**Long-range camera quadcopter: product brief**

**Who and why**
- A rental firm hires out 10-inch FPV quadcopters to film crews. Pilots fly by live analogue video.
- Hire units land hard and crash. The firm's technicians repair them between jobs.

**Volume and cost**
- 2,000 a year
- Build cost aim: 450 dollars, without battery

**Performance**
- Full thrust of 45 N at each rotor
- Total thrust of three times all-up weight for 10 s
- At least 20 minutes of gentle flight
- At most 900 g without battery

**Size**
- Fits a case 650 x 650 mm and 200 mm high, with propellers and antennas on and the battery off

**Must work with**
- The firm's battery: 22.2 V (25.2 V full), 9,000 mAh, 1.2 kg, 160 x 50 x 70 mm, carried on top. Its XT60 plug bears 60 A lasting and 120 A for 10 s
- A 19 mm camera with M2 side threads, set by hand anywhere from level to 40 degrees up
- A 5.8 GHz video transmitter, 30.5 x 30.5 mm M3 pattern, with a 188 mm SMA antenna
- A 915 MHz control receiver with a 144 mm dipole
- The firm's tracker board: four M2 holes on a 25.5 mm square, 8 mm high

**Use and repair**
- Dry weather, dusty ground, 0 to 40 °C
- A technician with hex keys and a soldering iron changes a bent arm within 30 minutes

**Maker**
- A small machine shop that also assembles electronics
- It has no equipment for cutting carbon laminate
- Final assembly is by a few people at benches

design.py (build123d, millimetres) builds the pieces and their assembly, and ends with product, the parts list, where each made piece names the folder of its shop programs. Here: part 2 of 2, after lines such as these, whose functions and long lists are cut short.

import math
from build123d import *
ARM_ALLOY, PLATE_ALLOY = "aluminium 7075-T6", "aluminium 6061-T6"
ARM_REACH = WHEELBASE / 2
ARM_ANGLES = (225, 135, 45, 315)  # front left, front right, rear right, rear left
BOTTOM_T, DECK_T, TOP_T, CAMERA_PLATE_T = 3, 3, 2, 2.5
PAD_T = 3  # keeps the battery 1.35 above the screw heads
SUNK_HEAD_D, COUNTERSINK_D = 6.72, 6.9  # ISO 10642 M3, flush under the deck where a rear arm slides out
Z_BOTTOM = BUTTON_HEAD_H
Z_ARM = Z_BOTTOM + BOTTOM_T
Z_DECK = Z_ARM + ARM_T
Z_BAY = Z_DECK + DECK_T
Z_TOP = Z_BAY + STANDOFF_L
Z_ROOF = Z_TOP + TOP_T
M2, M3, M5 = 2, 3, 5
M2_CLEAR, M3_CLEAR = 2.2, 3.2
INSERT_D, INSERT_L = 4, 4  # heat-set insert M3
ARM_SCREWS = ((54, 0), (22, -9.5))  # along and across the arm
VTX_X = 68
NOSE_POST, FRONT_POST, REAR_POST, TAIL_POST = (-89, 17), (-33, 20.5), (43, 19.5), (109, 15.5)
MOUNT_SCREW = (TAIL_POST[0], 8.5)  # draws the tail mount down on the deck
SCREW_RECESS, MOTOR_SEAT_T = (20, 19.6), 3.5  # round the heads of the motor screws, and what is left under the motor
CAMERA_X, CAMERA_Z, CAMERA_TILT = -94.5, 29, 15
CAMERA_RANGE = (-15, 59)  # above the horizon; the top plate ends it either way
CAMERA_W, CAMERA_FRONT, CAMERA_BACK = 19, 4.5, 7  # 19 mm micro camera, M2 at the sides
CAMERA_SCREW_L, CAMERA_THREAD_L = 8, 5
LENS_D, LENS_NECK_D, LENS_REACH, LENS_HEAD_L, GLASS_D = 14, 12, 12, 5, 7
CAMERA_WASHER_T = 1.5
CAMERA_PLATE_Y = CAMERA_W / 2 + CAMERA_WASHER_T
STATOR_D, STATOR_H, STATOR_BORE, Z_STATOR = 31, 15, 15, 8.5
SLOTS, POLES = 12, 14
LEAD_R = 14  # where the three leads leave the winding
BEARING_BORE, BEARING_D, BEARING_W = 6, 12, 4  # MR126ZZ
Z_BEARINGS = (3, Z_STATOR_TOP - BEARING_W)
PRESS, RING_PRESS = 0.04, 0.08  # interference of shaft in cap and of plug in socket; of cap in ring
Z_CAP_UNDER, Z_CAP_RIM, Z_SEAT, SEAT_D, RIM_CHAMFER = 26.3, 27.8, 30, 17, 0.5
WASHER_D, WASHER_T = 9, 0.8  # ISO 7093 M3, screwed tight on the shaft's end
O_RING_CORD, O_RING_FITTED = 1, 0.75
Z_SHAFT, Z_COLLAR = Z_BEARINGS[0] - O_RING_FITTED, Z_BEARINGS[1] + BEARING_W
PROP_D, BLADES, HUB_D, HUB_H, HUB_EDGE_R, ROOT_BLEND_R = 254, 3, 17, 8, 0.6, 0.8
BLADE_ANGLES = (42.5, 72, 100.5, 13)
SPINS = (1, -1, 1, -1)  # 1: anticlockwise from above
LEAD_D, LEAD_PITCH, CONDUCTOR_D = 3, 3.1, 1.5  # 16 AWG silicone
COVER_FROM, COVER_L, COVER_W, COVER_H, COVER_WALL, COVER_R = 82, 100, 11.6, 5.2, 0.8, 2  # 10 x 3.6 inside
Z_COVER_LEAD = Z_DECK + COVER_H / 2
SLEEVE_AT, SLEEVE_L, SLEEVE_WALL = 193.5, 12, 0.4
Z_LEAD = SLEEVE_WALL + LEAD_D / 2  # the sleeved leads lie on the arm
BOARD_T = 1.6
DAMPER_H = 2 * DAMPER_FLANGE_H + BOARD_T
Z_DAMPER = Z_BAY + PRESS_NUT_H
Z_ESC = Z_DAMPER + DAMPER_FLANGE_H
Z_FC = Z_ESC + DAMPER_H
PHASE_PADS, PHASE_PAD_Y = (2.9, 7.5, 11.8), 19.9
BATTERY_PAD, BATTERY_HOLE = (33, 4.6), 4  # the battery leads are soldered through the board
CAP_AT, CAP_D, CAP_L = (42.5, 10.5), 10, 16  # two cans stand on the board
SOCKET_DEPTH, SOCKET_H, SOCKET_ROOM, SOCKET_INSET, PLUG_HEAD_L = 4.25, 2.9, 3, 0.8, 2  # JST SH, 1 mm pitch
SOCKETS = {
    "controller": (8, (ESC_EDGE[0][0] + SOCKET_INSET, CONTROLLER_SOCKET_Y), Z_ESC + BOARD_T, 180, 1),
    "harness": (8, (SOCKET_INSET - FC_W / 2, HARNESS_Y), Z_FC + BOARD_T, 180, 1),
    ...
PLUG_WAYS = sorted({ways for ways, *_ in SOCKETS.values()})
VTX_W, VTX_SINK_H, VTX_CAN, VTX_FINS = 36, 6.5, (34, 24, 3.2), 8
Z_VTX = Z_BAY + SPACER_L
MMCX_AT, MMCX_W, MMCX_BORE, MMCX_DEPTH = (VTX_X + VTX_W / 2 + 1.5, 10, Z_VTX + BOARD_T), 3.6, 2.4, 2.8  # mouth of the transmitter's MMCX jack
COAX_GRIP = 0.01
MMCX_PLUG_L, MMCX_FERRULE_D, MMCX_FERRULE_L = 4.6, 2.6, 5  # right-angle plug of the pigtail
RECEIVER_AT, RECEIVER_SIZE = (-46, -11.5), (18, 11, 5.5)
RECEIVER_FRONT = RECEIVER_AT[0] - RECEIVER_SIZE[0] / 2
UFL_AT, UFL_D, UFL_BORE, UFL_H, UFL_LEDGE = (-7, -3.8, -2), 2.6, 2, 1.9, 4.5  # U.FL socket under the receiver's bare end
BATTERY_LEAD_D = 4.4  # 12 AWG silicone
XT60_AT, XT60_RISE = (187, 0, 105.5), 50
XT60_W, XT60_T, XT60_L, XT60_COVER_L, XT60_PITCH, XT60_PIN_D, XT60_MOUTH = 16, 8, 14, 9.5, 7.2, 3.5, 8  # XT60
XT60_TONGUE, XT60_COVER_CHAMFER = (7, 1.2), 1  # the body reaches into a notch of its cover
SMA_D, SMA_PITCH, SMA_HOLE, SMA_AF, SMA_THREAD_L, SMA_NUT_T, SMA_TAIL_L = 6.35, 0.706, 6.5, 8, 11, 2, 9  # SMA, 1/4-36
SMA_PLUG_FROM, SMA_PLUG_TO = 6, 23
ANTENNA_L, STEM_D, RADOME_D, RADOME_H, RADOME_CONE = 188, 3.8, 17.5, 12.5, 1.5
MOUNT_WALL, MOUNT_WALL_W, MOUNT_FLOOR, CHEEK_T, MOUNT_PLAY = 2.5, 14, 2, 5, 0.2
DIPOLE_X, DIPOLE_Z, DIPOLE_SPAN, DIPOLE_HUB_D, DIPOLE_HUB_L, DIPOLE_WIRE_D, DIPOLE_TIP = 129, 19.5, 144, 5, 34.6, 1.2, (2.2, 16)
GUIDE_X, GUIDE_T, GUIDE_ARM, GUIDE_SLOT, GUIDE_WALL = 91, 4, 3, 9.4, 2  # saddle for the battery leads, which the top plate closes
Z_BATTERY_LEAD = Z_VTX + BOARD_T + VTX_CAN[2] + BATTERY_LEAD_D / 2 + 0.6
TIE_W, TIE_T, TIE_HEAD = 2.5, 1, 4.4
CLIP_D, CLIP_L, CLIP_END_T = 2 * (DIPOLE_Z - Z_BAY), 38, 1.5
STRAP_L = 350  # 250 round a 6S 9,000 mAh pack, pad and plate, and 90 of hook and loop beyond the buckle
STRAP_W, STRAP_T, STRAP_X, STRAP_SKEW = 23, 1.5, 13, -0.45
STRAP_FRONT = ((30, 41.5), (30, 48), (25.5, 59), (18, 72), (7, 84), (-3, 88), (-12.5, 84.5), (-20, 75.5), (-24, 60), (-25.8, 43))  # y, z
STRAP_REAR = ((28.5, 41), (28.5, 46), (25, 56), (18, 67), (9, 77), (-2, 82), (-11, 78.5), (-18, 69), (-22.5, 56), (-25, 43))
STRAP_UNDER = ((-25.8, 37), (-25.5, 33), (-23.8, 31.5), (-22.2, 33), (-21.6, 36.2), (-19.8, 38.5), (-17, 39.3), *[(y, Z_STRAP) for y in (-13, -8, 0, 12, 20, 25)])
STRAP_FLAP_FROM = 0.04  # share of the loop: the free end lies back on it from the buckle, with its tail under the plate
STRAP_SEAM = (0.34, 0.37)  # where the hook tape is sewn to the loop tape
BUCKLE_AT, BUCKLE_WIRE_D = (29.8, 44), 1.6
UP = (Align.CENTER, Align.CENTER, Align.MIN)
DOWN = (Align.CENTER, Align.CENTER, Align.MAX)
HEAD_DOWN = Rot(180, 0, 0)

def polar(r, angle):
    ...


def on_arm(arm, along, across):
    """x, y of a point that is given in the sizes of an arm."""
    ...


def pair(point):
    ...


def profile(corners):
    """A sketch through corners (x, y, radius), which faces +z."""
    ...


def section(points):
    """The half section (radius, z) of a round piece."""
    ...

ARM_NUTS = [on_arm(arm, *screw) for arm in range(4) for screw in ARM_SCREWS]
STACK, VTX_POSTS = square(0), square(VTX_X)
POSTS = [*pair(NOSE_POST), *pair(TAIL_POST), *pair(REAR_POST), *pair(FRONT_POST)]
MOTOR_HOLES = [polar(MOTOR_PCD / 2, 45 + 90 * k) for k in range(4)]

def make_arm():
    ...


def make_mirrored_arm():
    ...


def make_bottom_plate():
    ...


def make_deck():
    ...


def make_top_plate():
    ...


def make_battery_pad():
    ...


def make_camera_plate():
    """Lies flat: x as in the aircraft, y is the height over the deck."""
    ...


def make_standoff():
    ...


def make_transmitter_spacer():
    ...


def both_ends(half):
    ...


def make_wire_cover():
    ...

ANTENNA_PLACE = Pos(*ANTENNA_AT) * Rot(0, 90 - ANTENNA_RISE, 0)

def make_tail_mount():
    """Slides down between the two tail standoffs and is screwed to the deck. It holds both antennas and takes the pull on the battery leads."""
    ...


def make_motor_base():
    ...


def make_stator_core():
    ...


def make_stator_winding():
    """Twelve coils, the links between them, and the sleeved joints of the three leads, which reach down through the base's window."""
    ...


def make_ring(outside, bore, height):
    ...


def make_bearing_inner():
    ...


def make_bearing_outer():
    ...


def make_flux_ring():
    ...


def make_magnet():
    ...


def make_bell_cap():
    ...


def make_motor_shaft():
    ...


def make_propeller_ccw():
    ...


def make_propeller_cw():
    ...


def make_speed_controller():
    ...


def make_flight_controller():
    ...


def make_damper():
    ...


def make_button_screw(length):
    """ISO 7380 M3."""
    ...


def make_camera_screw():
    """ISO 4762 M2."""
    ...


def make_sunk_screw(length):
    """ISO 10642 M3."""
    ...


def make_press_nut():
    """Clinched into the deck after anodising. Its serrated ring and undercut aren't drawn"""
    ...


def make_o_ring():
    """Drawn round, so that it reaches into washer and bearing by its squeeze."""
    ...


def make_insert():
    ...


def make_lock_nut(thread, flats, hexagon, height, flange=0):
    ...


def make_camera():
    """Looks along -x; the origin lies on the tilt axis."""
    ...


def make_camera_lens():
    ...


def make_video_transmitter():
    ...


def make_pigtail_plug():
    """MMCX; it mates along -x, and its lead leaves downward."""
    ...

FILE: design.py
def make_receiver():
    with BuildPart() as receiver:
        Box(*RECEIVER_SIZE, align=DOWN)
        fillet(receiver.edges().filter_by(Axis.X), 1.5)
        with Locations((-RECEIVER_SIZE[0] / 2, 0, UFL_AT[2])):
            Box(UFL_LEDGE, RECEIVER_SIZE[1], RECEIVER_SIZE[2], align=(Align.MIN, Align.CENTER, Align.MAX), mode=Mode.SUBTRACT)
        with Locations(UFL_AT):
            Cylinder((UFL_BORE + COAX_GRIP) / 2, UFL_H - 0.7, align=DOWN)
    return receiver.part


def make_dipole_plug():
    """U.FL; it mates upward, and its lead leaves along -x."""
    with BuildPart() as plug:
        Cylinder(UFL_D / 2, UFL_H, align=DOWN)
        with Locations((0, 0, -UFL_H)):
            Box(UFL_D, 1.4, 1.4, align=(Align.MAX, Align.CENTER, Align.MIN))
        Cylinder(UFL_BORE / 2, UFL_H - 0.7, align=DOWN, mode=Mode.SUBTRACT)
    return plug.part


def make_capacitor():
    """Stands on its sealed end. Its legs go through the board, and aren't drawn"""
    with BuildPart() as capacitor:
        Cylinder(CAP_D / 2, CAP_L, align=UP)
        fillet(capacitor.edges().filter_by(GeomType.CIRCLE), 0.6)
    return capacitor.part


def plug_nose(ways, play):
    """The keyed section of a JST SH plug."""
    with BuildSketch(Plane.YZ) as nose:
        with Locations((0, SOCKET_H / 2)):
            Rectangle(ways + 0.6 + play, 1.8 + play)
            with Locations((0, -0.5)):
                Rectangle(ways + 1.2 + play, 0.5 + play)
    return nose.sketch


def make_socket(ways):
    """Stands on z = 0 with its mouth at x = 0, open to +x."""
    with BuildPart() as socket:
        Box(SOCKET_DEPTH, ways + 2, SOCKET_H, align=(Align.MAX, Align.CENTER, Align.MIN))
        extrude(plug_nose(ways, 0), -SOCKET_ROOM, mode=Mode.SUBTRACT)
    return socket.part


def make_plug(ways):
    with BuildPart() as plug:
        with Locations((0, 0, SOCKET_H / 2)):
            Box(PLUG_HEAD_L, ways + 2, SOCKET_H - 0.2, align=(Align.MIN, Align.CENTER, Align.CENTER))
        extrude(plug_nose(ways, PRESS), -SOCKET_ROOM)
    return plug.part


def xt60_section(inset):
    w, t = XT60_W / 2 - inset, XT60_T / 2 - inset
    return profile(both_ends([(t, -w, 0.8), (t, w - 2.6, 0.5), (t - 2.6, w, 0.5)]))


def xt60_tongues():
    """On both broad faces, below z = 0."""
    width, depth = XT60_TONGUE
    with BuildPart() as tongues:
        with BuildSketch(Plane.YZ.offset(XT60_T / 2 - 1), Plane.YZ.offset(-XT60_T / 2)):
            add(profile(both_ends([(width / 2 - 2 * depth, -depth, 2), (width / 2, 0, 0)])))
        extrude(amount=1)
    return tongues.part


def make_battery_plug():
    with BuildPart() as plug:
        extrude(xt60_section(0), XT60_L)
        add(xt60_tongues())
        with BuildSketch(Plane.XY.offset(XT60_L)):
            add(xt60_section(0.9))
        extrude(amount=-XT60_MOUTH, mode=Mode.SUBTRACT)
        with GridLocations(0, XT60_PITCH, 1, 2):
            Hole(XT60_PIN_D / 2)
    return plug.part


def make_plug_cover():
    with BuildPart() as cover:
        extrude(xt60_section(0), XT60_COVER_L)
        chamfer(cover.faces().sort_by(Axis.Z)[0].edges(), XT60_COVER_CHAMFER, 0.4)
        with Locations((0, 0, XT60_COVER_L)):
            add(xt60_tongues(), mode=Mode.SUBTRACT)
        with GridLocations(0, XT60_PITCH, 1, 2):
            Hole(BATTERY_LEAD_D / 2 + 0.1)
    return cover.part


def make_plug_pin():
    with BuildPart() as pin:
        Cylinder(XT60_PIN_D / 2, XT60_L - 1, align=UP)
        fillet(pin.edges().sort_by(Axis.Z)[-1], 1)
        Cylinder(BATTERY_LEAD_D / 2, 4, align=DOWN)  # solder cup
    return pin.part


def hexagon(flats, z):
    with BuildSketch(Plane.XY.offset(z)) as sketch:
        RegularPolygon(flats / 2, 6, major_radius=False)
    return sketch.sketch


def make_sma_jack():
    with BuildPart() as jack:
        extrude(hexagon(SMA_AF, 0), -SMA_NUT_T)
        Cylinder(SMA_D / 2, SMA_THREAD_L, align=UP)
        Cylinder(1.8, SMA_TAIL_L, align=DOWN)
    return jack.part


def make_sma_nut():
    with BuildPart() as nut:
        extrude(hexagon(SMA_AF, 0), SMA_NUT_T)
        Hole(SMA_D / 2)
    return nut.part


def make_antenna_plug():
    with BuildPart() as plug:
        extrude(hexagon(SMA_AF, SMA_PLUG_FROM + 2), 6)
        revolve(section([(SMA_D / 2, SMA_PLUG_FROM), (3.9, SMA_PLUG_FROM), (3.9, SMA_PLUG_FROM + 9), (3, SMA_PLUG_FROM + 10), (3, SMA_PLUG_TO),
                         (0, SMA_PLUG_TO), (0, SMA_THREAD_L), (SMA_D / 2, SMA_THREAD_L)]), Axis.Z)
        Cylinder(SMA_D / 2, SMA_THREAD_L, align=UP, mode=Mode.SUBTRACT)
    return plug.part


def make_video_antenna():
    stem, under = STEM_D / 2, ANTENNA_L - RADOME_H
    with BuildPart() as antenna:
        revolve(section([(0, SMA_PLUG_TO), (stem + 0.6, SMA_PLUG_TO), (stem + 0.6, SMA_PLUG_TO + 11), (stem, SMA_PLUG_TO + 13), (stem, under - 5),
                         (stem + 1.2, under - 4), (stem + 1.2, under - RADOME_CONE), (RADOME_D / 2, under), (RADOME_D / 2, ANTENNA_L), (0, ANTENNA_L)]), Axis.Z)
        fillet(antenna.edges().filter_by(GeomType.CIRCLE).group_by(SortBy.RADIUS)[-1], 0.8)
    return antenna.part


def make_dipole():
    wire, (tip_d, tip_l), end = DIPOLE_WIRE_D / 2, DIPOLE_TIP, DIPOLE_SPAN / 2
    half = [(DIPOLE_HUB_D / 2, DIPOLE_HUB_L / 2), (wire, DIPOLE_HUB_L / 2), (wire, end - tip_l), (tip_d / 2, end - tip_l + 1), (tip_d / 2, end), (0, end)]
    with BuildPart() as dipole:
        revolve(section([*half, *[(r, -z) for r, z in reversed(half)]]), Axis.Z)
    return dipole.part


def make_lead_sleeve():
    """Shrunk on the three leads, and drawn unsqueezed."""
    with BuildPart() as sleeve:
        with BuildSketch(Plane.YZ):
            SlotCenterToCenter(2 * LEAD_PITCH, LEAD_D + 2 * SLEEVE_WALL)
            SlotCenterToCenter(2 * LEAD_PITCH, LEAD_D, mode=Mode.SUBTRACT)
        extrude(amount=SLEEVE_L)
    return sleeve.part


def make_lead_tie():
    """Drawn tight round both battery leads before they are laid into the tail mount's saddle, on whose front it bears."""
    with BuildPart() as tie:
        with BuildSketch(Plane.YZ):
            SlotCenterToCenter(BATTERY_LEAD_D + 0.2, BATTERY_LEAD_D + 2 * TIE_T)
            with Locations((BATTERY_LEAD_D + TIE_T / 2, 0)):
                Rectangle(TIE_HEAD - TIE_T, TIE_HEAD, align=(Align.MIN, Align.CENTER))
            SlotCenterToCenter(BATTERY_LEAD_D + 0.2, BATTERY_LEAD_D, mode=Mode.SUBTRACT)
        extrude(amount=-TIE_W)
    return tie.part


def strap_edge(side, lift, span=None):
    """The front (-1) or rear (1) edge of the loop, or of a span of it, lift strap thicknesses outside its middle line."""
    loop = Edge.make_spline([Vector(y, z) for y, z in (*(STRAP_FRONT if side < 0 else STRAP_REAR), *STRAP_UNDER)], periodic=True)
    start, end = span or (0, 1)
    steps, points = math.ceil(120 * (end - start)), []
    for k in range(steps + bool(span)):
        share = (start + (end - start) * k / steps) % 1
        y, z, _ = loop @ share + (loop % share).cross(Vector(0, 0, 1)) * lift * STRAP_T
        points.append(Vector(STRAP_X + STRAP_SKEW * y + side * STRAP_W / 2, y, z))
    return Edge.make_spline(points, periodic=not span, parameters=list(range(steps + 1)))


def make_strap():
    def closed(first, second):
        return Face(Wire([first, second, *[Edge.make_line(first @ t, min(second @ 0, second @ 1, key=lambda p: (p - first @ t).length)) for t in (0, 1)]]))

    inner_lap, outer_lap = [sum(strap_edge(side, lift).length for side in (-1, 1)) / 2 for lift in (0, 1)]
    tail = STRAP_FLAP_FROM + (STRAP_L - inner_lap) / outer_lap
    with BuildPart() as strap:
        loft([closed(strap_edge(side, 1.5, (STRAP_FLAP_FROM, tail)), strap_edge(side, 0.5, (tail, 1 + STRAP_FLAP_FROM))) for side in (-1, 1)])
        loft([Face(Wire([strap_edge(side, -0.5)])) for side in (-1.02, 1.02)], mode=Mode.SUBTRACT)
        loft([closed(strap_edge(side, 1, STRAP_SEAM), strap_edge(side, 2.3, STRAP_SEAM)) for side in (-0.94, 0.94)])
    return strap.part


def make_buckle():
    with BuildPart() as buckle:
        with BuildLine():
            FilletPolyline(*[(i * (STRAP_W / 2 + 2), j * 2.2) for i, j in ((-1, -1), (1, -1), (1, 1), (-1, 1))], radius=1.6, close=True)
        with BuildSketch(Plane.YZ):
            with Locations((2.2, 0)):
                Circle(BUCKLE_WIRE_D / 2)
        sweep()
    return buckle.part


# ================================================================ places
MOTORS = [Pos(*polar(ARM_REACH, a), Z_DECK) * Rot(0, 0, a) for a in ARM_ANGLES]
ROTORS = [Pos(*polar(ARM_REACH, a), Z_DECK) * Rot(0, 0, b) for a, b in zip(ARM_ANGLES, BLADE_ANGLES)]
ARMS = [Pos(0, 0, Z_ARM) * Rot(0, 0, a) for a in ARM_ANGLES]
CAMERA_PLACE = Pos(CAMERA_X, 0, CAMERA_Z) * Rot(0, CAMERA_TILT, 0)
XT60_PLACE = Pos(*XT60_AT) * Rot(0, 90 - XT60_RISE, 0)
UFL_PLACE = Pos(*RECEIVER_AT, Z_TOP) * Pos(*UFL_AT)
SOCKET_PLACES = {name: Pos(*mouth, z) * Rot(0, 0, turn) * Rot(0 if side > 0 else 180, 0, 0) for name, (_, mouth, z, turn, side) in SOCKETS.items()}


# ================================================================ wiring
def cable(d, finish, *stations):
    """Stations are (point, direction) on the frame, or (body, point, direction)."""
    return {"d": d, "finish": finish, "through": [[*(s[:-2] or ["frame"]), [round(v, 2) for v in s[-2]], [round(v, 3) for v in s[-1]]] for s in stations]}


def at(place, point, direction):
    return tuple((place * Pos(*point)).position), tuple((place * Pos(*direction)).position - place.position)


def motor_lead(arm, k):
    """From its pad on the speed controller, over the outer arm screw and through the wire cover and under the base's bridge to the winding."""
    across = (k - 1) * LEAD_PITCH
    sx, sy = (math.copysign(1, v) for v in polar(1, ARM_ANGLES[arm]))
    along = lambda u, v, z, dv=0, dz=0: ((*on_arm(arm, u, v), z), (*on_arm(arm, 1, dv), dz))
    return cable(LEAD_D, "black silicone", ((sx * PHASE_PADS[k], sy * PHASE_PAD_Y, Z_ESC + BOARD_T + LEAD_D / 2), (sx * (0.7 + 0.1 * k), sy, 0.1)),
                 along(41, 1.05 * across - 5, Z_BAY + 6.2, 0.4, -0.15), along(ARM_SCREWS[0][0] + 1, across - 0.8, Z_BAY + 4.8, 0.12, -0.1),
                 along(COVER_FROM - 3, across, Z_COVER_LEAD), along(COVER_FROM + COVER_L + 1, across, Z_COVER_LEAD),
                 along(SLEEVE_AT, across, Z_DECK + Z_LEAD), along(ARM_REACH - LEAD_R, across, Z_DECK + Z_LEAD))


def battery_lead(side, finish):
    """Up out of the speed controller, between the capacitors, over the transmitter and through the saddle."""
    y, z = side * (BATTERY_LEAD_D / 2 + 0.1), Z_BATTERY_LEAD
    return cable(BATTERY_LEAD_D, finish, ((BATTERY_PAD[0], side * BATTERY_PAD[1], Z_ESC + BOARD_T), (0.18, -side * 0.1, 1)),
                 ((BATTERY_PAD[0] + 5.8, side * 3.3, z - 3.7), (1, -side * 0.15, 0.87)), ((VTX_X - VTX_W / 2 - 1, y, z), (1, 0, 0)),
                 ((GUIDE_X, y, z), (1, 0, 0)), ((GUIDE_X + GUIDE_T + 1, y, z + 0.8), (1, 0, 0.32)),
                 ((107, y, 42), (1, 0, 0.6)), ((128, y, 53), (1, 0, 0.5)),
                 ((160, y, 74), (1, 0, 0.95)), at(XT60_PLACE, (0, side * XT60_PITCH / 2, 0), (0, 0, 1)),
                 at(XT60_PLACE, (0, side * XT60_PITCH / 2, XT60_COVER_L - 4), (0, 0, 1)))


def plug_wire(name, y, out=1):
    """Where a wire leaves a plug (or, with out = -1, enters it), y beside its middle."""
    place = SOCKET_PLACES[name]
    (x0, y0, z0), way = at(place, (PLUG_HEAD_L, 0, SOCKET_H / 2), (out, 0, 0))
    return (x0, y0 + y, z0), way


def ribbon(colours, route):
    return [cable(0.8, f"{colour} silicone", *route(k - (len(colours) - 1) / 2)) for k, colour in enumerate(colours)]


def harness_route(y):
    start, end = plug_wire("controller", y), plug_wire("harness", y, -1)
    return start, ((start[0][0] - 4, start[0][1] + 0.5, (start[0][2] + end[0][2]) / 2), (0, 0.2, 1)), end


def camera_route(y):
    """Passes the harness and bows up under the top plate, with slack for the camera's whole tilt."""
    start = plug_wire("camera", y)
    return (start, ((-34, start[0][1], start[0][2]), (-1, 0.1, 0.05)), ((-58, 6 + 1.2 * y, Z_TOP - 4), (-1, 0, 0)), ((-75, 1.2 * y + 1, CAMERA_Z - 2.5), (-1, -0.2, -0.5)),
            ("camera", *at(CAMERA_PLACE, (CAMERA_BACK + 2, y, 0), (-1, 0, 0))))


def receiver_route(y):
    """Runs on past the receiver and loops back, so that the top plate lifts 50 with the plug in."""
    (start, way), end_y, end_z = plug_wire("receiver", y), RECEIVER_AT[1] + 3 + y, Z_TOP + UFL_AT[2] - 0.4
    return ((start, way), ((-68, end_y + 1, start[2]), way), ((-72, end_y + 1, (start[2] + end_z) / 2), (0, 0, 1)), ((-68, end_y + 1, end_z), (1, 0, 0)),
            ((RECEIVER_FRONT + 1, end_y, end_z), (1, 0, 0)))


def dipole_feeder():
    """From its plug in a like loop, then aft under the top plate, over a capacitor and beside the saddle."""
    (x, y, z), way = at(UFL_PLACE, (-UFL_D, 0, 0.7 - UFL_H), (-1, 0, 0))
    return cable(1.1, "black plastic", ((x, y, z), way), ((-64, y, z), way), ((-69, y, z - 5), (0, 0, -1)), ((-64, y, z - 10), (1, 0, 0)),
                 ((-36, y + 2, 31.5), (1, 0.15, 0.2)), ((-18, -10.3, 35), (1, 0, 0)), ((26, -9, 35), (1, 0, 0)), ((CAP_AT[0] - 4, -9, Z_TOP - 1.3), (1, 0, 0.05)),
                 ((CAP_AT[0] + 5, -9, Z_TOP - 1.3), (1, 0, -0.05)), ((GUIDE_X + 1, -8.5, 33.5), (1, 0.05, -0.3)), ((107, -3.6, 21), (1, 0.15, -0.35)),
                 ((DIPOLE_X - CLIP_D / 2 - 2, 0, DIPOLE_Z), (1, 0, 0)), ((DIPOLE_X - DIPOLE_HUB_D / 2, 0, DIPOLE_Z), (1, 0, 0)))


def transmitter_route(y):
    """From the first four of its plug's five ways; dips through between the battery leads."""
    return (plug_wire("transmitter", y - 0.5), ((BATTERY_PAD[0], 0.9 * y, Z_ESC + BOARD_T + 3), (1, 0, -0.3)), ((CAP_AT[0], y, Z_VTX + 0.5), (1, 0, 0.7)),
            ((VTX_X - VTX_CAN[0] / 2, y, Z_VTX + BOARD_T + VTX_CAN[2] / 2), (1, 0, 0)))


if __name__ == "__main__":
    arms = {1: make_arm(), -1: make_mirrored_arm()}
    camera_plate, standoff, spacer, cover = make_camera_plate(), make_standoff(), make_transmitter_spacer(), make_wire_cover()
    base, core, winding, inner, outer = make_motor_base(), make_stator_core(), make_stator_winding(), make_bearing_inner(), make_bearing_outer()
    cap, ring, magnet, shaft = make_bell_cap(), make_flux_ring(), make_magnet(), make_motor_shaft()
    propellers = {1: make_propeller_ccw(), -1: make_propeller_cw()}
    screw = {length: make_button_screw(length) for length in (6, 8, 16, 20, 35)}
    press_nut, damper, sleeve, capacitor, pin = make_press_nut(), make_damper(), make_lead_sleeve(), make_capacitor(), make_plug_pin()
    sunk_screw, insert, o_ring = make_sunk_screw(8), make_insert(), make_o_ring()
    stack_nut, prop_nut = make_lock_nut(M3, 5.5, 2.4, 4), make_lock_nut(M5, 8, 4.5, 6, flange=11.5)
    end_washer, camera_washer, camera_screw = make_ring(WASHER_D, M3_CLEAR, WASHER_T), make_ring(6, M2_CLEAR, CAMERA_WASHER_T), make_camera_screw()
    socket, plug = {n: make_socket(n) for n in PLUG_WAYS}, {n: make_plug(n) for n in PLUG_WAYS}
    assembly = Compound(children=[
        Pos(0, 0, Z_DECK) * make_deck(),  # Deck-1
        Pos(0, 0, Z_BOTTOM) * make_bottom_plate(),  # Bottom plate-1
        Pos(0, 0, Z_TOP) * make_top_plate(),  # Top plate-1
        Pos(0, 0, Z_ROOF) * make_battery_pad(),  # Battery pad-1
        *[place * arms[1] for place in ARMS[1::2]],  # Arm
        *[place * arms[-1] for place in ARMS[0::2]],  # Mirrored arm
        *[Pos(x, y, Z_BAY) * press_nut for x, y in ARM_NUTS + STACK],  # Press nut
        *[Pos(x, y, Z_BOTTOM) * HEAD_DOWN * screw[16] for x, y in ARM_NUTS],  # Arm screw
        *[Pos(x, y, Z_BOTTOM) * HEAD_DOWN * screw[35] for x, y in STACK],  # Stack screw
        *[Pos(x, y, Z_BAY) * standoff for x, y in POSTS],  # Standoff

        *[Pos(x, y, Z_BOTTOM) * HEAD_DOWN * screw[20] for x, y in pair(FRONT_POST)],  # Through screw
        *[Pos(x, y, Z_DECK) * HEAD_DOWN * screw[8] for x, y in POSTS[:4] + VTX_POSTS + pair(MOUNT_SCREW)],  # Deck screw
        *[Pos(x, y, Z_ROOF) * screw[8] for x, y in POSTS],  # Deck screw
        *[Pos(x, y, Z_DECK + (COUNTERSINK_D - SUNK_HEAD_D) / 2) * HEAD_DOWN * sunk_screw for x, y in pair(REAR_POST)],  # Countersunk screw
        *[Pos(0, 0, Z_DECK) * Rot(0, 0, a) * Pos(COVER_FROM, 0, 0) * cover for a in ARM_ANGLES],  # Wire cover
        *[Pos(0, 0, Z_DECK + Z_LEAD) * Rot(0, 0, a) * Pos(SLEEVE_AT, 0, 0) * sleeve for a in ARM_ANGLES],  # Lead sleeve
        *[motor * base for motor in MOTORS],  # Motor base
        *[motor * Pos(x, y, -MOTOR_SEAT_T) * HEAD_DOWN * screw[8] for motor in MOTORS for x, y in MOTOR_HOLES],  # Motor screw
        *[motor * Pos(0, 0, Z_STATOR) * core for motor in MOTORS],  # Stator core
        *[motor * Pos(0, 0, Z_STATOR) * winding for motor in MOTORS],  # Stator winding
        *[motor * Pos(0, 0, z) * outer for motor in MOTORS for z in Z_BEARINGS],  # Bearing outer ring
        *[rotor * Pos(0, 0, z) * inner for rotor in ROTORS for z in Z_BEARINGS],  # Bearing inner ring
        *[rotor * shaft for rotor in ROTORS],  # Motor shaft
        *[rotor * cap for rotor in ROTORS],  # Bell cap
        *[rotor * ring for rotor in ROTORS],  # Flux ring
        *[rotor * Rot(0, 0, k * 360 / POLES) * Pos(0, 0, Z_STATOR) * magnet for rotor in ROTORS for k in range(POLES)],  # Magnet
        *[rotor * Pos(0, 0, Z_SHAFT + O_RING_FITTED / 2) * o_ring for rotor in ROTORS],  # O-ring
        *[rotor * Pos(0, 0, Z_SHAFT - WASHER_T) * end_washer for rotor in ROTORS],  # End washer
        *[rotor * Pos(0, 0, Z_SHAFT - WASHER_T) * HEAD_DOWN * screw[6] for rotor in ROTORS],  # End screw
        *[rotor * Pos(0, 0, Z_SEAT) * propellers[1] for rotor in ROTORS[0::2]],  # Propeller CCW
        *[rotor * Pos(0, 0, Z_SEAT) * propellers[-1] for rotor in ROTORS[1::2]],  # Propeller CW
        *[rotor * Pos(0, 0, Z_SEAT + HUB_H) * prop_nut for rotor in ROTORS],  # Propeller nut
        Pos(0, 0, Z_ESC) * make_speed_controller(),  # Speed controller-1
        Pos(0, 0, Z_FC) * make_flight_controller(),  # Flight controller-1
        *[Pos(x, y, Z_DAMPER + level * DAMPER_H) * damper for level in (0, 1) for x, y in STACK],  # Damper
        *[Pos(x, y, Z_DAMPER + 2 * DAMPER_H) * stack_nut for x, y in STACK],  # Stack nut
        *[Pos(x, y, Z_ESC + BOARD_T) * capacitor for x, y in pair(CAP_AT)],  # Capacitor
        *[SOCKET_PLACES[name] * socket[8] for name in ("controller", "harness")],  # Socket 8
        *[SOCKET_PLACES[name] * plug[8] for name in ("controller", "harness")],  # Plug 8
        SOCKET_PLACES["transmitter"] * socket[5],  # Socket 5-1
        SOCKET_PLACES["transmitter"] * plug[5],  # Plug 5-1
        SOCKET_PLACES["receiver"] * socket[4],  # Socket 4-1
        SOCKET_PLACES["receiver"] * plug[4],  # Plug 4-1
        SOCKET_PLACES["camera"] * socket[3],  # Socket 3-1
        SOCKET_PLACES["camera"] * plug[3],  # Plug 3-1
        *[Pos(0, y, Z_BAY) * Rot(90, 0, 0) * camera_plate for y in (-CAMERA_PLATE_Y, CAMERA_PLATE_Y + CAMERA_PLATE_T)],  # Camera plate
        CAMERA_PLACE * make_camera(),  # Camera-1
        CAMERA_PLACE * Pos(1.8 - LENS_REACH, 0, 0) * Rot(0, -90, 0) * make_camera_lens(),  # Camera lens-1
        *[CAMERA_PLACE * Rot(turn, 0, 0) * Pos(0, 0, CAMERA_W / 2) * camera_washer for turn in (90, -90)],  # Camera washer
        *[CAMERA_PLACE * Rot(turn, 0, 0) * Pos(0, 0, CAMERA_PLATE_Y + CAMERA_PLATE_T) * camera_screw for turn in (90, -90)],  # Camera screw
        *[Pos(x, y, Z_BAY) * spacer for x, y in VTX_POSTS],  # Transmitter spacer
        Pos(VTX_X, 0, Z_VTX) * make_video_transmitter(),  # Video transmitter-1
        *[Pos(x, y, Z_VTX + BOARD_T) * screw[6] for x, y in VTX_POSTS],  # Transmitter screw
        Pos(*RECEIVER_AT, Z_TOP) * make_receiver(),  # Receiver-1
        Pos(0, 0, 0) * make_tail_mount(),  # Tail mount-1
        *[Pos(x, y, Z_BAY) * HEAD_DOWN * insert for x, y in pair(MOUNT_SCREW)],  # Insert
        Pos(*MMCX_AT) * make_pigtail_plug(),  # Pigtail plug-1
        ANTENNA_PLACE * make_sma_jack(),  # SMA jack-1
        ANTENNA_PLACE * Pos(0, 0, MOUNT_WALL) * make_sma_nut(),  # SMA nut-1
        ANTENNA_PLACE * make_antenna_plug(),  # Antenna plug-1
        ANTENNA_PLACE * make_video_antenna(),  # Video antenna-1
        Pos(DIPOLE_X, 0, DIPOLE_Z) * Rot(90, 0, 0) * make_dipole(),  # Receiver antenna-1
        UFL_PLACE * make_dipole_plug(),  # Dipole plug-1
        XT60_PLACE * make_plug_cover(),  # Battery plug cover-1
        XT60_PLACE * Pos(0, 0, XT60_COVER_L) * make_battery_plug(),  # Battery plug-1
        *[XT60_PLACE * Pos(0, side * XT60_PITCH / 2, XT60_COVER_L) * pin for side in (-1, 1)],  # Battery plug pin
        Pos(GUIDE_X, 0, Z_BATTERY_LEAD) * make_lead_tie(),  # Lead tie-1
        Pos(0, 0, 0) * make_strap(),  # Strap-1
        Pos(STRAP_X + STRAP_SKEW * BUCKLE_AT[0], *BUCKLE_AT) * make_buckle(),  # Buckle-1
    ])

    def copies(name, *numbers):
        return [f"{name}-{n}" for n in numbers]

    def each(name, count):
        return copies(name, *range(1, count + 1))

    def share(name, motor, count):
        return copies(name, *range((motor - 1) * count + 1, motor * count + 1))

    def made(name, material, finish, **more):
        return {name: {"folder": name.lower().replace(" ", "_"), "material": material, "finish": finish, **more}}

    def bought(name, finish, material, grams, **more):
        return {"bought": name, "finish": finish, "material": material, "grams": grams, **more}

    def thread(male, d, pitch, start, end):
        return {"male": male, "d": d, "pitch": pitch, "from": start, "to": end}

    def put(names, way, travel=40):
        return {"put": names if isinstance(names, list) else [names], "from": list(way), "travel": travel}

    ABOVE, BELOW, FOUR = (0, 0, 1), (0, 0, -1), (1, 2, 3, 4)
    ANTENNA_WAY, XT60_WAY = at(ANTENNA_PLACE, (0, 0, 0), ABOVE)[1], at(XT60_PLACE, (0, 0, 0), ABOVE)[1]
    PROPELLERS = ["Propeller CCW-1", "Propeller CW-1", "Propeller CCW-2", "Propeller CW-2"]
    ARM_COPIES = ["Mirrored arm-1", "Arm-1", "Mirrored arm-2", "Arm-2"]
    FRAME_BLACK, BLACK_ANODISED = "#23252b anodised", "#1b1d23 anodised"
    STATOR, BEARING = "wound stator 3115, 12 slots, 900 rpm/V, 25 V 88 A", "ball bearing MR126ZZ 6 x 12 x 4"
    CAMERA, XT60 = "FPV micro camera 19 mm, analogue, 5 V 0.6 W", "battery plug XT60H male, 60 A"
    ANTENNA, STRAP = "antenna 5.8 GHz with SMA plug, 190 long", f"hook-and-loop battery strap with buckle, {STRAP_L} long"
    SCREW_FINISH = {"finish": "blackened steel"}

    def motor_steps(n):
        """The rotor is balanced in two planes, to G 6.3, with putty under its magnets, before it goes in."""
        rotor = [put(f"Motor shaft-{n}", ABOVE), put(f"Bell cap-{n}", ABOVE), put(f"Flux ring-{n}", BELOW), put(share("Magnet", n, POLES), BELOW)]
        steps = [put(f"Motor base-{n}", ABOVE), put([f"Bearing {r} ring-{2 * n - 1}" for r in ("outer", "inner")], BELOW),
                 put([f"Bearing {r} ring-{2 * n}" for r in ("outer", "inner")], ABOVE), put([f"Stator core-{n}", f"Stator winding-{n}"], ABOVE),
                 {"put": [f"Lead sleeve-{n}"], "in_place": "threaded"},  # shrunk on once the leads are through the base's window
                 put(f"@rotor {n}", ABOVE), put(f"O-ring-{n}", BELOW), put(f"End washer-{n}", BELOW), put(f"End screw-{n}", BELOW)]
        return [{"group": f"rotor {n}", "steps": rotor}, {"group": f"motor {n}", "steps": steps},
                put(f"@motor {n}", ABOVE), put(share("Motor screw", n, 4), BELOW)]

    product = {
        "name": "10-inch FPV quadcopter",
        "yearly": 2000,
        "pieces": {
            **made("Deck", PLATE_ALLOY, FRAME_BLACK), **made("Bottom plate", PLATE_ALLOY, FRAME_BLACK), **made("Top plate", PLATE_ALLOY, FRAME_BLACK),
            **made("Arm", ARM_ALLOY, FRAME_BLACK), **made("Mirrored arm", ARM_ALLOY, FRAME_BLACK), **made("Camera plate", PLATE_ALLOY, FRAME_BLACK),
            **made("Battery pad", "rubber EPDM", "black rubber"),
            **made("Standoff", "aluminium 6061-T6", BLACK_ANODISED), **made("Transmitter spacer", "aluminium 6061-T6", BLACK_ANODISED),
            **made("Wire cover", "PVC", "black plastic"),
            **made("Tail mount", "PA12", "black plastic"),
            **made("Motor base", "aluminium 7075-T6", BLACK_ANODISED), **made("Bell cap", "aluminium 7075-T6", BLACK_ANODISED),
            **made("Flux ring", "structural steel S355", "black paint"), **made("Motor shaft", "stainless steel 420", "stainless steel"),
            **made("Propeller CCW", "PA6-GF30", "#1c1e26 plastic"), **made("Propeller CW", "PA6-GF30", "#1c1e26 plastic"),
            **made("Damper", "silicone", "#f08018 plastic"),
            **made("Speed controller", "FR4", "black plastic"), **made("Flight controller", "FR4", "black plastic"),
            "Press nut": {"bought": "CLINCH M3"},
            "Insert": {"bought": f"INSERT M3x{INSERT_L}"}, "Countersunk screw": {"bought": "ISO10642 M3x8", **SCREW_FINISH},
            "Arm screw": {"bought": "ISO7380 M3x16", **SCREW_FINISH}, "Stack screw": {"bought": "ISO7380 M3x35", **SCREW_FINISH},
            "Through screw": {"bought": "ISO7380 M3x20", **SCREW_FINISH}, "Deck screw": {"bought": "ISO7380 M3x8", **SCREW_FINISH},
            "Motor screw": {"bought": "ISO7380 M3x8", **SCREW_FINISH}, "End screw": {"bought": "ISO7380 M3x6"},
            "Transmitter screw": {"bought": "ISO7380 M3x6", **SCREW_FINISH}, "Camera screw": {"bought": f"ISO4762 M2x{CAMERA_SCREW_L}"},
            "End washer": bought(f"large washer ISO 7093, {M3_CLEAR} x {WASHER_D} x {WASHER_T}", "stainless steel", "stainless steel 304", 0.35),
            "O-ring": {"bought": f"ORING {BEARING_BORE}x{O_RING_CORD}", "material": "rubber FKM"},  # 70 Shore A
            "Stack nut": {"bought": "ISO10511 M3", **SCREW_FINISH},
            "Propeller nut": bought("flanged nylon-insert lock nut M5, low", "blackened steel", "steel", 1.8, threads=[thread(False, M5, 0.8, [0, 0, 0], [0, 0, 6])]),
            "Camera washer": bought("nylon spacer washer 2.2 x 6 x 1.5", "black plastic", "PA6", 0.05),
            "Stator core": bought(STATOR, "#2f4a38 paint", "electrical steel", 35), "Stator winding": bought(STATOR, "copper", "copper", 22),
            "Magnet": bought("arc magnet N52H 15 x 5.4 x 1.2", "nickel", "neodymium", 0.73),
            "Bearing outer ring": bought(BEARING, "steel", "bearing steel 100Cr6", 1.1), "Bearing inner ring": bought(BEARING, "steel", "bearing steel 100Cr6", 0.6),
            "Lead sleeve": bought(f"heat-shrink tube {SLEEVE_L} long", "black plastic", "polyolefin", 0.12, flexible=True),
            "Lead tie": bought("cable tie 2.5 wide", "black plastic", "PA6", 0.1),
            "Capacitor": bought("polymer hybrid capacitor 680 uF 35 V, 5.5 A ripple, 10 x 16", "black plastic", "aluminium", 2),
            **{f"Socket {n}": bought(f"JST SH socket, {n} ways", "#e8e2d0 plastic", "PA6", 0.03 * n) for n in PLUG_WAYS},
            **{f"Plug {n}": bought(f"JST SH plug, {n} ways", "white plastic", "PA6", 0.02 * n) for n in PLUG_WAYS},
            "Camera": bought(CAMERA, "black plastic", "ABS", 8.5, threads=[
                thread(False, M2, 0.4, [0, side * CAMERA_W / 2, 0], [0, side * (CAMERA_W / 2 - CAMERA_THREAD_L), 0]) for side in (-1, 1)]),
            "Camera lens": bought(CAMERA, "#2a3038 plastic", "glass", 0.2),
            "Video transmitter": bought("video transmitter 5.8 GHz with heat sink, 9 V 0.9 A", "#33363f paint", "aluminium", 22),
            "Receiver": bought("radio receiver in shrink tube, 4.5 to 5 V 0.1 A", "#2c3c9a plastic", "FR4", 1.5),
            "Receiver antenna": bought("T dipole antenna 915 MHz", "black plastic", "TPE", 3),
            "Dipole plug": bought("U.FL plug of the dipole's feeder", "gold", "brass", 0.05),
            "Pigtail plug": bought("MMCX right-angle plug of a coaxial pigtail", "gold", "brass", 0.6),
            "SMA jack": bought("SMA bulkhead jack of a coaxial pigtail", "gold", "brass", 3.5, threads=[thread(True, SMA_D, SMA_PITCH, [0, 0, 0], [0, 0, SMA_THREAD_L])]),
            "SMA nut": bought("SMA panel nut 1/4-36", "gold", "brass", 0.4, threads=[thread(False, SMA_D, SMA_PITCH, [0, 0, 0], [0, 0, SMA_NUT_T])]),
            "Antenna plug": bought(ANTENNA, "gold", "brass", 4, threads=[thread(False, SMA_D, SMA_PITCH, [0, 0, SMA_PLUG_FROM], [0, 0, SMA_THREAD_L])]),
            "Video antenna": bought(ANTENNA, "black plastic", "PC", 9),
            "Battery plug": bought(XT60, "#f2d23c plastic", "PA6", 1.2), "Battery plug cover": bought(XT60, "#6c7078 plastic", "PA6", 0.8),
            "Battery plug pin": bought(XT60, "gold", "brass", 1.2),
            "Strap": bought(STRAP, "black fabric", "fabric", 10), "Buckle": bought(STRAP, "steel", "steel", 0.95),
        },
        "bodies": {
            "frame": ["Deck-1"],
            **{f"rotor {n}": [*[f"{name}-{n}" for name in ("Motor shaft", "Bell cap", "Flux ring", "O-ring", "End washer", "End screw", "Propeller nut")],
                              PROPELLERS[n - 1], *share("Magnet", n, POLES), *share("Bearing inner ring", n, 2)] for n in FOUR},
            "camera": ["Camera-1", "Camera lens-1", *each("Camera washer", 2), *each("Camera screw", 2)],
        },
        "joins": [
            *[[nut, "Deck-1", "press"] for nut in each("Press nut", 12)],
            *[[f"Wire cover-{n}", ARM_COPIES[n - 1], "glue"] for n in FOUR],
            *[[f"Stator core-{n}", f"Motor base-{n}", "glue"] for n in FOUR],
            *[[copy, f"Motor base-{n}", "press"] for n in FOUR for copy in share("Bearing outer ring", n, 2)],
            *[[f"End screw-{n}", f"Motor shaft-{n}", "glue"] for n in FOUR],  # thread locker, as on every screw of motors and frame
            *[[f"Bell cap-{n}", f"Motor shaft-{n}", "press"] for n in FOUR],
            *[[f"Bell cap-{n}", f"Flux ring-{n}", "press"] for n in FOUR],  # pressed and bonded
            *[[copy, f"Flux ring-{n}", "glue"] for n in FOUR for copy in share("Magnet", n, POLES)],
            *[[copy, "Speed controller-1", "solder"] for copy in (*each("Capacitor", 2), "Socket 8-1")],
            *[[copy, "Flight controller-1", "solder"] for copy in ("Socket 8-2", "Socket 5-1", "Socket 4-1", "Socket 3-1")],
            *[[f"Plug {size}", f"Socket {size}", "press"] for size in ("8-1", "8-2", "5-1", "4-1", "3-1")],
            *[[copy, board, "snap"] for n, board in ((1, "Speed controller-1"), (2, "Flight controller-1")) for copy in share("Damper", n, 4)],
            ["Battery pad-1", "Top plate-1", "glue"], ["Receiver-1", "Top plate-1", "glue"],  # adhesive tape, as under the wire covers
            ["Receiver antenna-1", "Tail mount-1", "snap"], *[[copy, "Tail mount-1", "press"] for copy in each("Insert", 2)],
            ["Pigtail plug-1", "Video transmitter-1", "press"], ["Dipole plug-1", "Receiver-1", "press"],
            ["Strap-1", "Top plate-1", "tie"],  # it runs round the plate and through its buckle, and closes by hook and loop
        ],
        "joints": [
            *[{"name": f"rotor {n}", "type": "hinge", "on": "frame", "moves": f"rotor {n}", "at": [*polar(ARM_REACH, ARM_ANGLES[n - 1]), Z_DECK + Z_STATOR],
               "axis": [0, 0, 1]} for n in FOUR],
            {"name": "camera tilt", "type": "hinge", "on": "frame", "moves": "camera", "at": [CAMERA_X, 0, CAMERA_Z], "axis": [0, 1, 0],
             "range": [end - CAMERA_TILT for end in CAMERA_RANGE], "holds_by": ["Camera screw-1", "Camera plate-1"]},
        ],
        # Direct drive at 0.0106 N m/A: 43 A rated, 85 A peak, 14,500 rpm under load.
        "drives": [{"joint": f"rotor {n}", "by": [f"Stator core-{n}", f"Flux ring-{n}"], "rated": 0.45, "peak": 0.9, "speed": 87000, "brake": False} for n in FOUR],
        "tools": [{"on": "Battery pad-1", "at": [STRAP_X, 0, Z_ROOF + PAD_T], "payload_kg": 1.2}],
        "balances": True,
        # Battery rail, 22.2 V (25.2 V full): pack -> XT60 -> two 12 AWG leads -> speed controller, with 1,360 uF and a suppressor; 60 A lasting, 120 A for 10 s.
        # Motors 1 to 4: one three-phase bridge each on the speed controller, 60 A and 85 A for 10 s, by three 16 AWG leads; back-EMF sensing, braking by the bridge.
        # The four motor processors read the pack's current and hold it to the rail's figures; the flight controller, which reads it too, gives up climb before attitude.
        # The pack gives a motor its winding's current times the duty: 3 A in the hover, 29 A at rated torque (43 A at two thirds), 85 A at the peak.
        # Eight-wire harness: battery rail (0.7 A), ground, current signal, telemetry and four throttle lines between speed and flight controller.
        # 5 V 1 A, from the flight controller: camera (5 V, ground, video; 0.12 A).
        # 4.5 V 0.4 A, by one diode from that rail and one from USB: receiver (4.5 V, ground, two serial lines; 0.1 A) and the 3.3 V regulator.
        # 9 V 1 A, from the flight controller: video transmitter (9 V, ground, video, data; 0.9 A). 3.3 V 0.3 A: processor, inertial sensor, barometer.
        # Signal plugs: harness 8 ways, transmitter 5, receiver 4, camera 3. The USB socket's data lines and VBUS have a TVS array.
        # Coaxial leads: transmitter (MMCX) to SMA jack, receiver (U.FL) to dipole. Stop: disarm or lost link opens all bridges; the plug isolates the aircraft.
        "cables": [
            *[motor_lead(arm, k) for arm in range(4) for k in range(3)],
            battery_lead(-1, "#d8382e silicone"), battery_lead(1, "black silicone"),
            *ribbon(("black", "red", "yellow", "green", "white", "white", "white", "white"), harness_route),
            *ribbon(("red", "black", "yellow"), camera_route),
            *ribbon(("black", "red", "white", "green"), receiver_route),
            *ribbon(("red", "black", "yellow", "white"), transmitter_route),
            cable(1.8, "#b08858 plastic", at(Pos(*MMCX_AT), (MMCX_PLUG_L - MMCX_W / 2, 0, -MMCX_FERRULE_L), BELOW), ((94.5, 6.5, 16.5), (1, -0.8, -0.4)),
                  at(ANTENNA_PLACE, (0, 0, -SMA_TAIL_L), ABOVE)),
            dipole_feeder(),
        ],
        "order": [
            put("Deck-1", ABOVE), put(each("Press nut", 12), ABOVE), *[put(arm, BELOW) for arm in ARM_COPIES], put("Bottom plate-1", BELOW),
            put(each("Arm screw", 8) + each("Stack screw", 4), BELOW),
            put(each("Standoff", 8) + each("Transmitter spacer", 4), ABOVE), put(each("Through screw", 2) + each("Countersunk screw", 2) + each("Deck screw", 8), BELOW),
            put(each("Wire cover", 4), ABOVE), *[step for n in FOUR for step in motor_steps(n)],
            {"group": "speed controller", "steps": [put("Speed controller-1", ABOVE), put(["Socket 8-1", *each("Capacitor", 2)], ABOVE), put(share("Damper", 1, 4), ABOVE),
                                                    put(["Battery plug-1", "Battery plug cover-1", *each("Battery plug pin", 2)], XT60_WAY)]},
            put("@speed controller", ABOVE), put("Plug 8-1", (-1, 0, 0), 8),
            {"group": "flight controller", "steps": [put("Flight controller-1", ABOVE), put(["Socket 8-2", "Socket 5-1", "Socket 4-1"], ABOVE),
                                                     put("Socket 3-1", BELOW), put(share("Damper", 2, 4), ABOVE)]},
            put("@flight controller", ABOVE), put(each("Stack nut", 4), ABOVE),
            put(["Plug 8-2", "Plug 3-1"], (-1, 0, 0), 8), put("Plug 5-1", (1, 0, 0), 8),
            put("Video transmitter-1", ABOVE), put(each("Transmitter screw", 4), ABOVE),
            {"group": "tail", "steps": [put("Tail mount-1", ABOVE), put(each("Insert", 2), BELOW),
                                        {"put": ["SMA jack-1"], "path": [[-(SMA_THREAD_L + 1) * v for v in ANTENNA_WAY], [-13, 0, 0], [0, 0, -30]]},
                                        put("SMA nut-1", ANTENNA_WAY), put("Receiver antenna-1", ABOVE)]},
            put("@tail", ABOVE), put(copies("Deck screw", 9, 10), BELOW), put("Pigtail plug-1", (1, 0, 0), 6), put("Lead tie-1", ABOVE),
            {"group": "camera", "steps": [put(["Camera-1", "Camera lens-1"], ABOVE),
                                          *[put(f"Camera {part}-{n}", (0, side, 0)) for n, side in ((1, -1), (2, 1)) for part in ("washer", "plate", "screw")]]},
            put("@camera", ABOVE),
            {"group": "top", "steps": [put("Top plate-1", ABOVE), put("Battery pad-1", ABOVE), put("Receiver-1", BELOW), put("Dipole plug-1", BELOW)]},
            put("Plug 4-1", (-1, 0, 0), 8), put("@top", ABOVE),  # both of the receiver's leads are plugged in with the plate held above its place
            put(copies("Deck screw", *range(11, 19)), ABOVE),
            put(["Antenna plug-1", "Video antenna-1"], ANTENNA_WAY),
            {"put": ["Strap-1", "Buckle-1"], "in_place": "threaded"},
            put(PROPELLERS, ABOVE), put(each("Propeller nut", 4), ABOVE),  # each propeller is balanced on its reamed bore first
        ],
        "show": [
            {"move": {"camera tilt": 20}, "seconds": 1},
            {"move": {f"rotor {n}": 360 * SPINS[n - 1] for n in FOUR}, "seconds": 1.5},
            {"move": {f"rotor {n}": 2520 * SPINS[n - 1] for n in FOUR}, "seconds": 3, "steady": True},
            {"move": {"camera tilt": 0}, "seconds": 0.8},
        ],
        "carries": [{"on": ["Battery pad-1"], "newtons": 12}],
        "spec": {
            "grams": 900,
            "volts": 22.2,
            "loads": [{"on": f"Bell cap-{n}", "newtons": 45, "way": [0, 0, 1]} for n in FOUR],  # full thrust
        },
    }
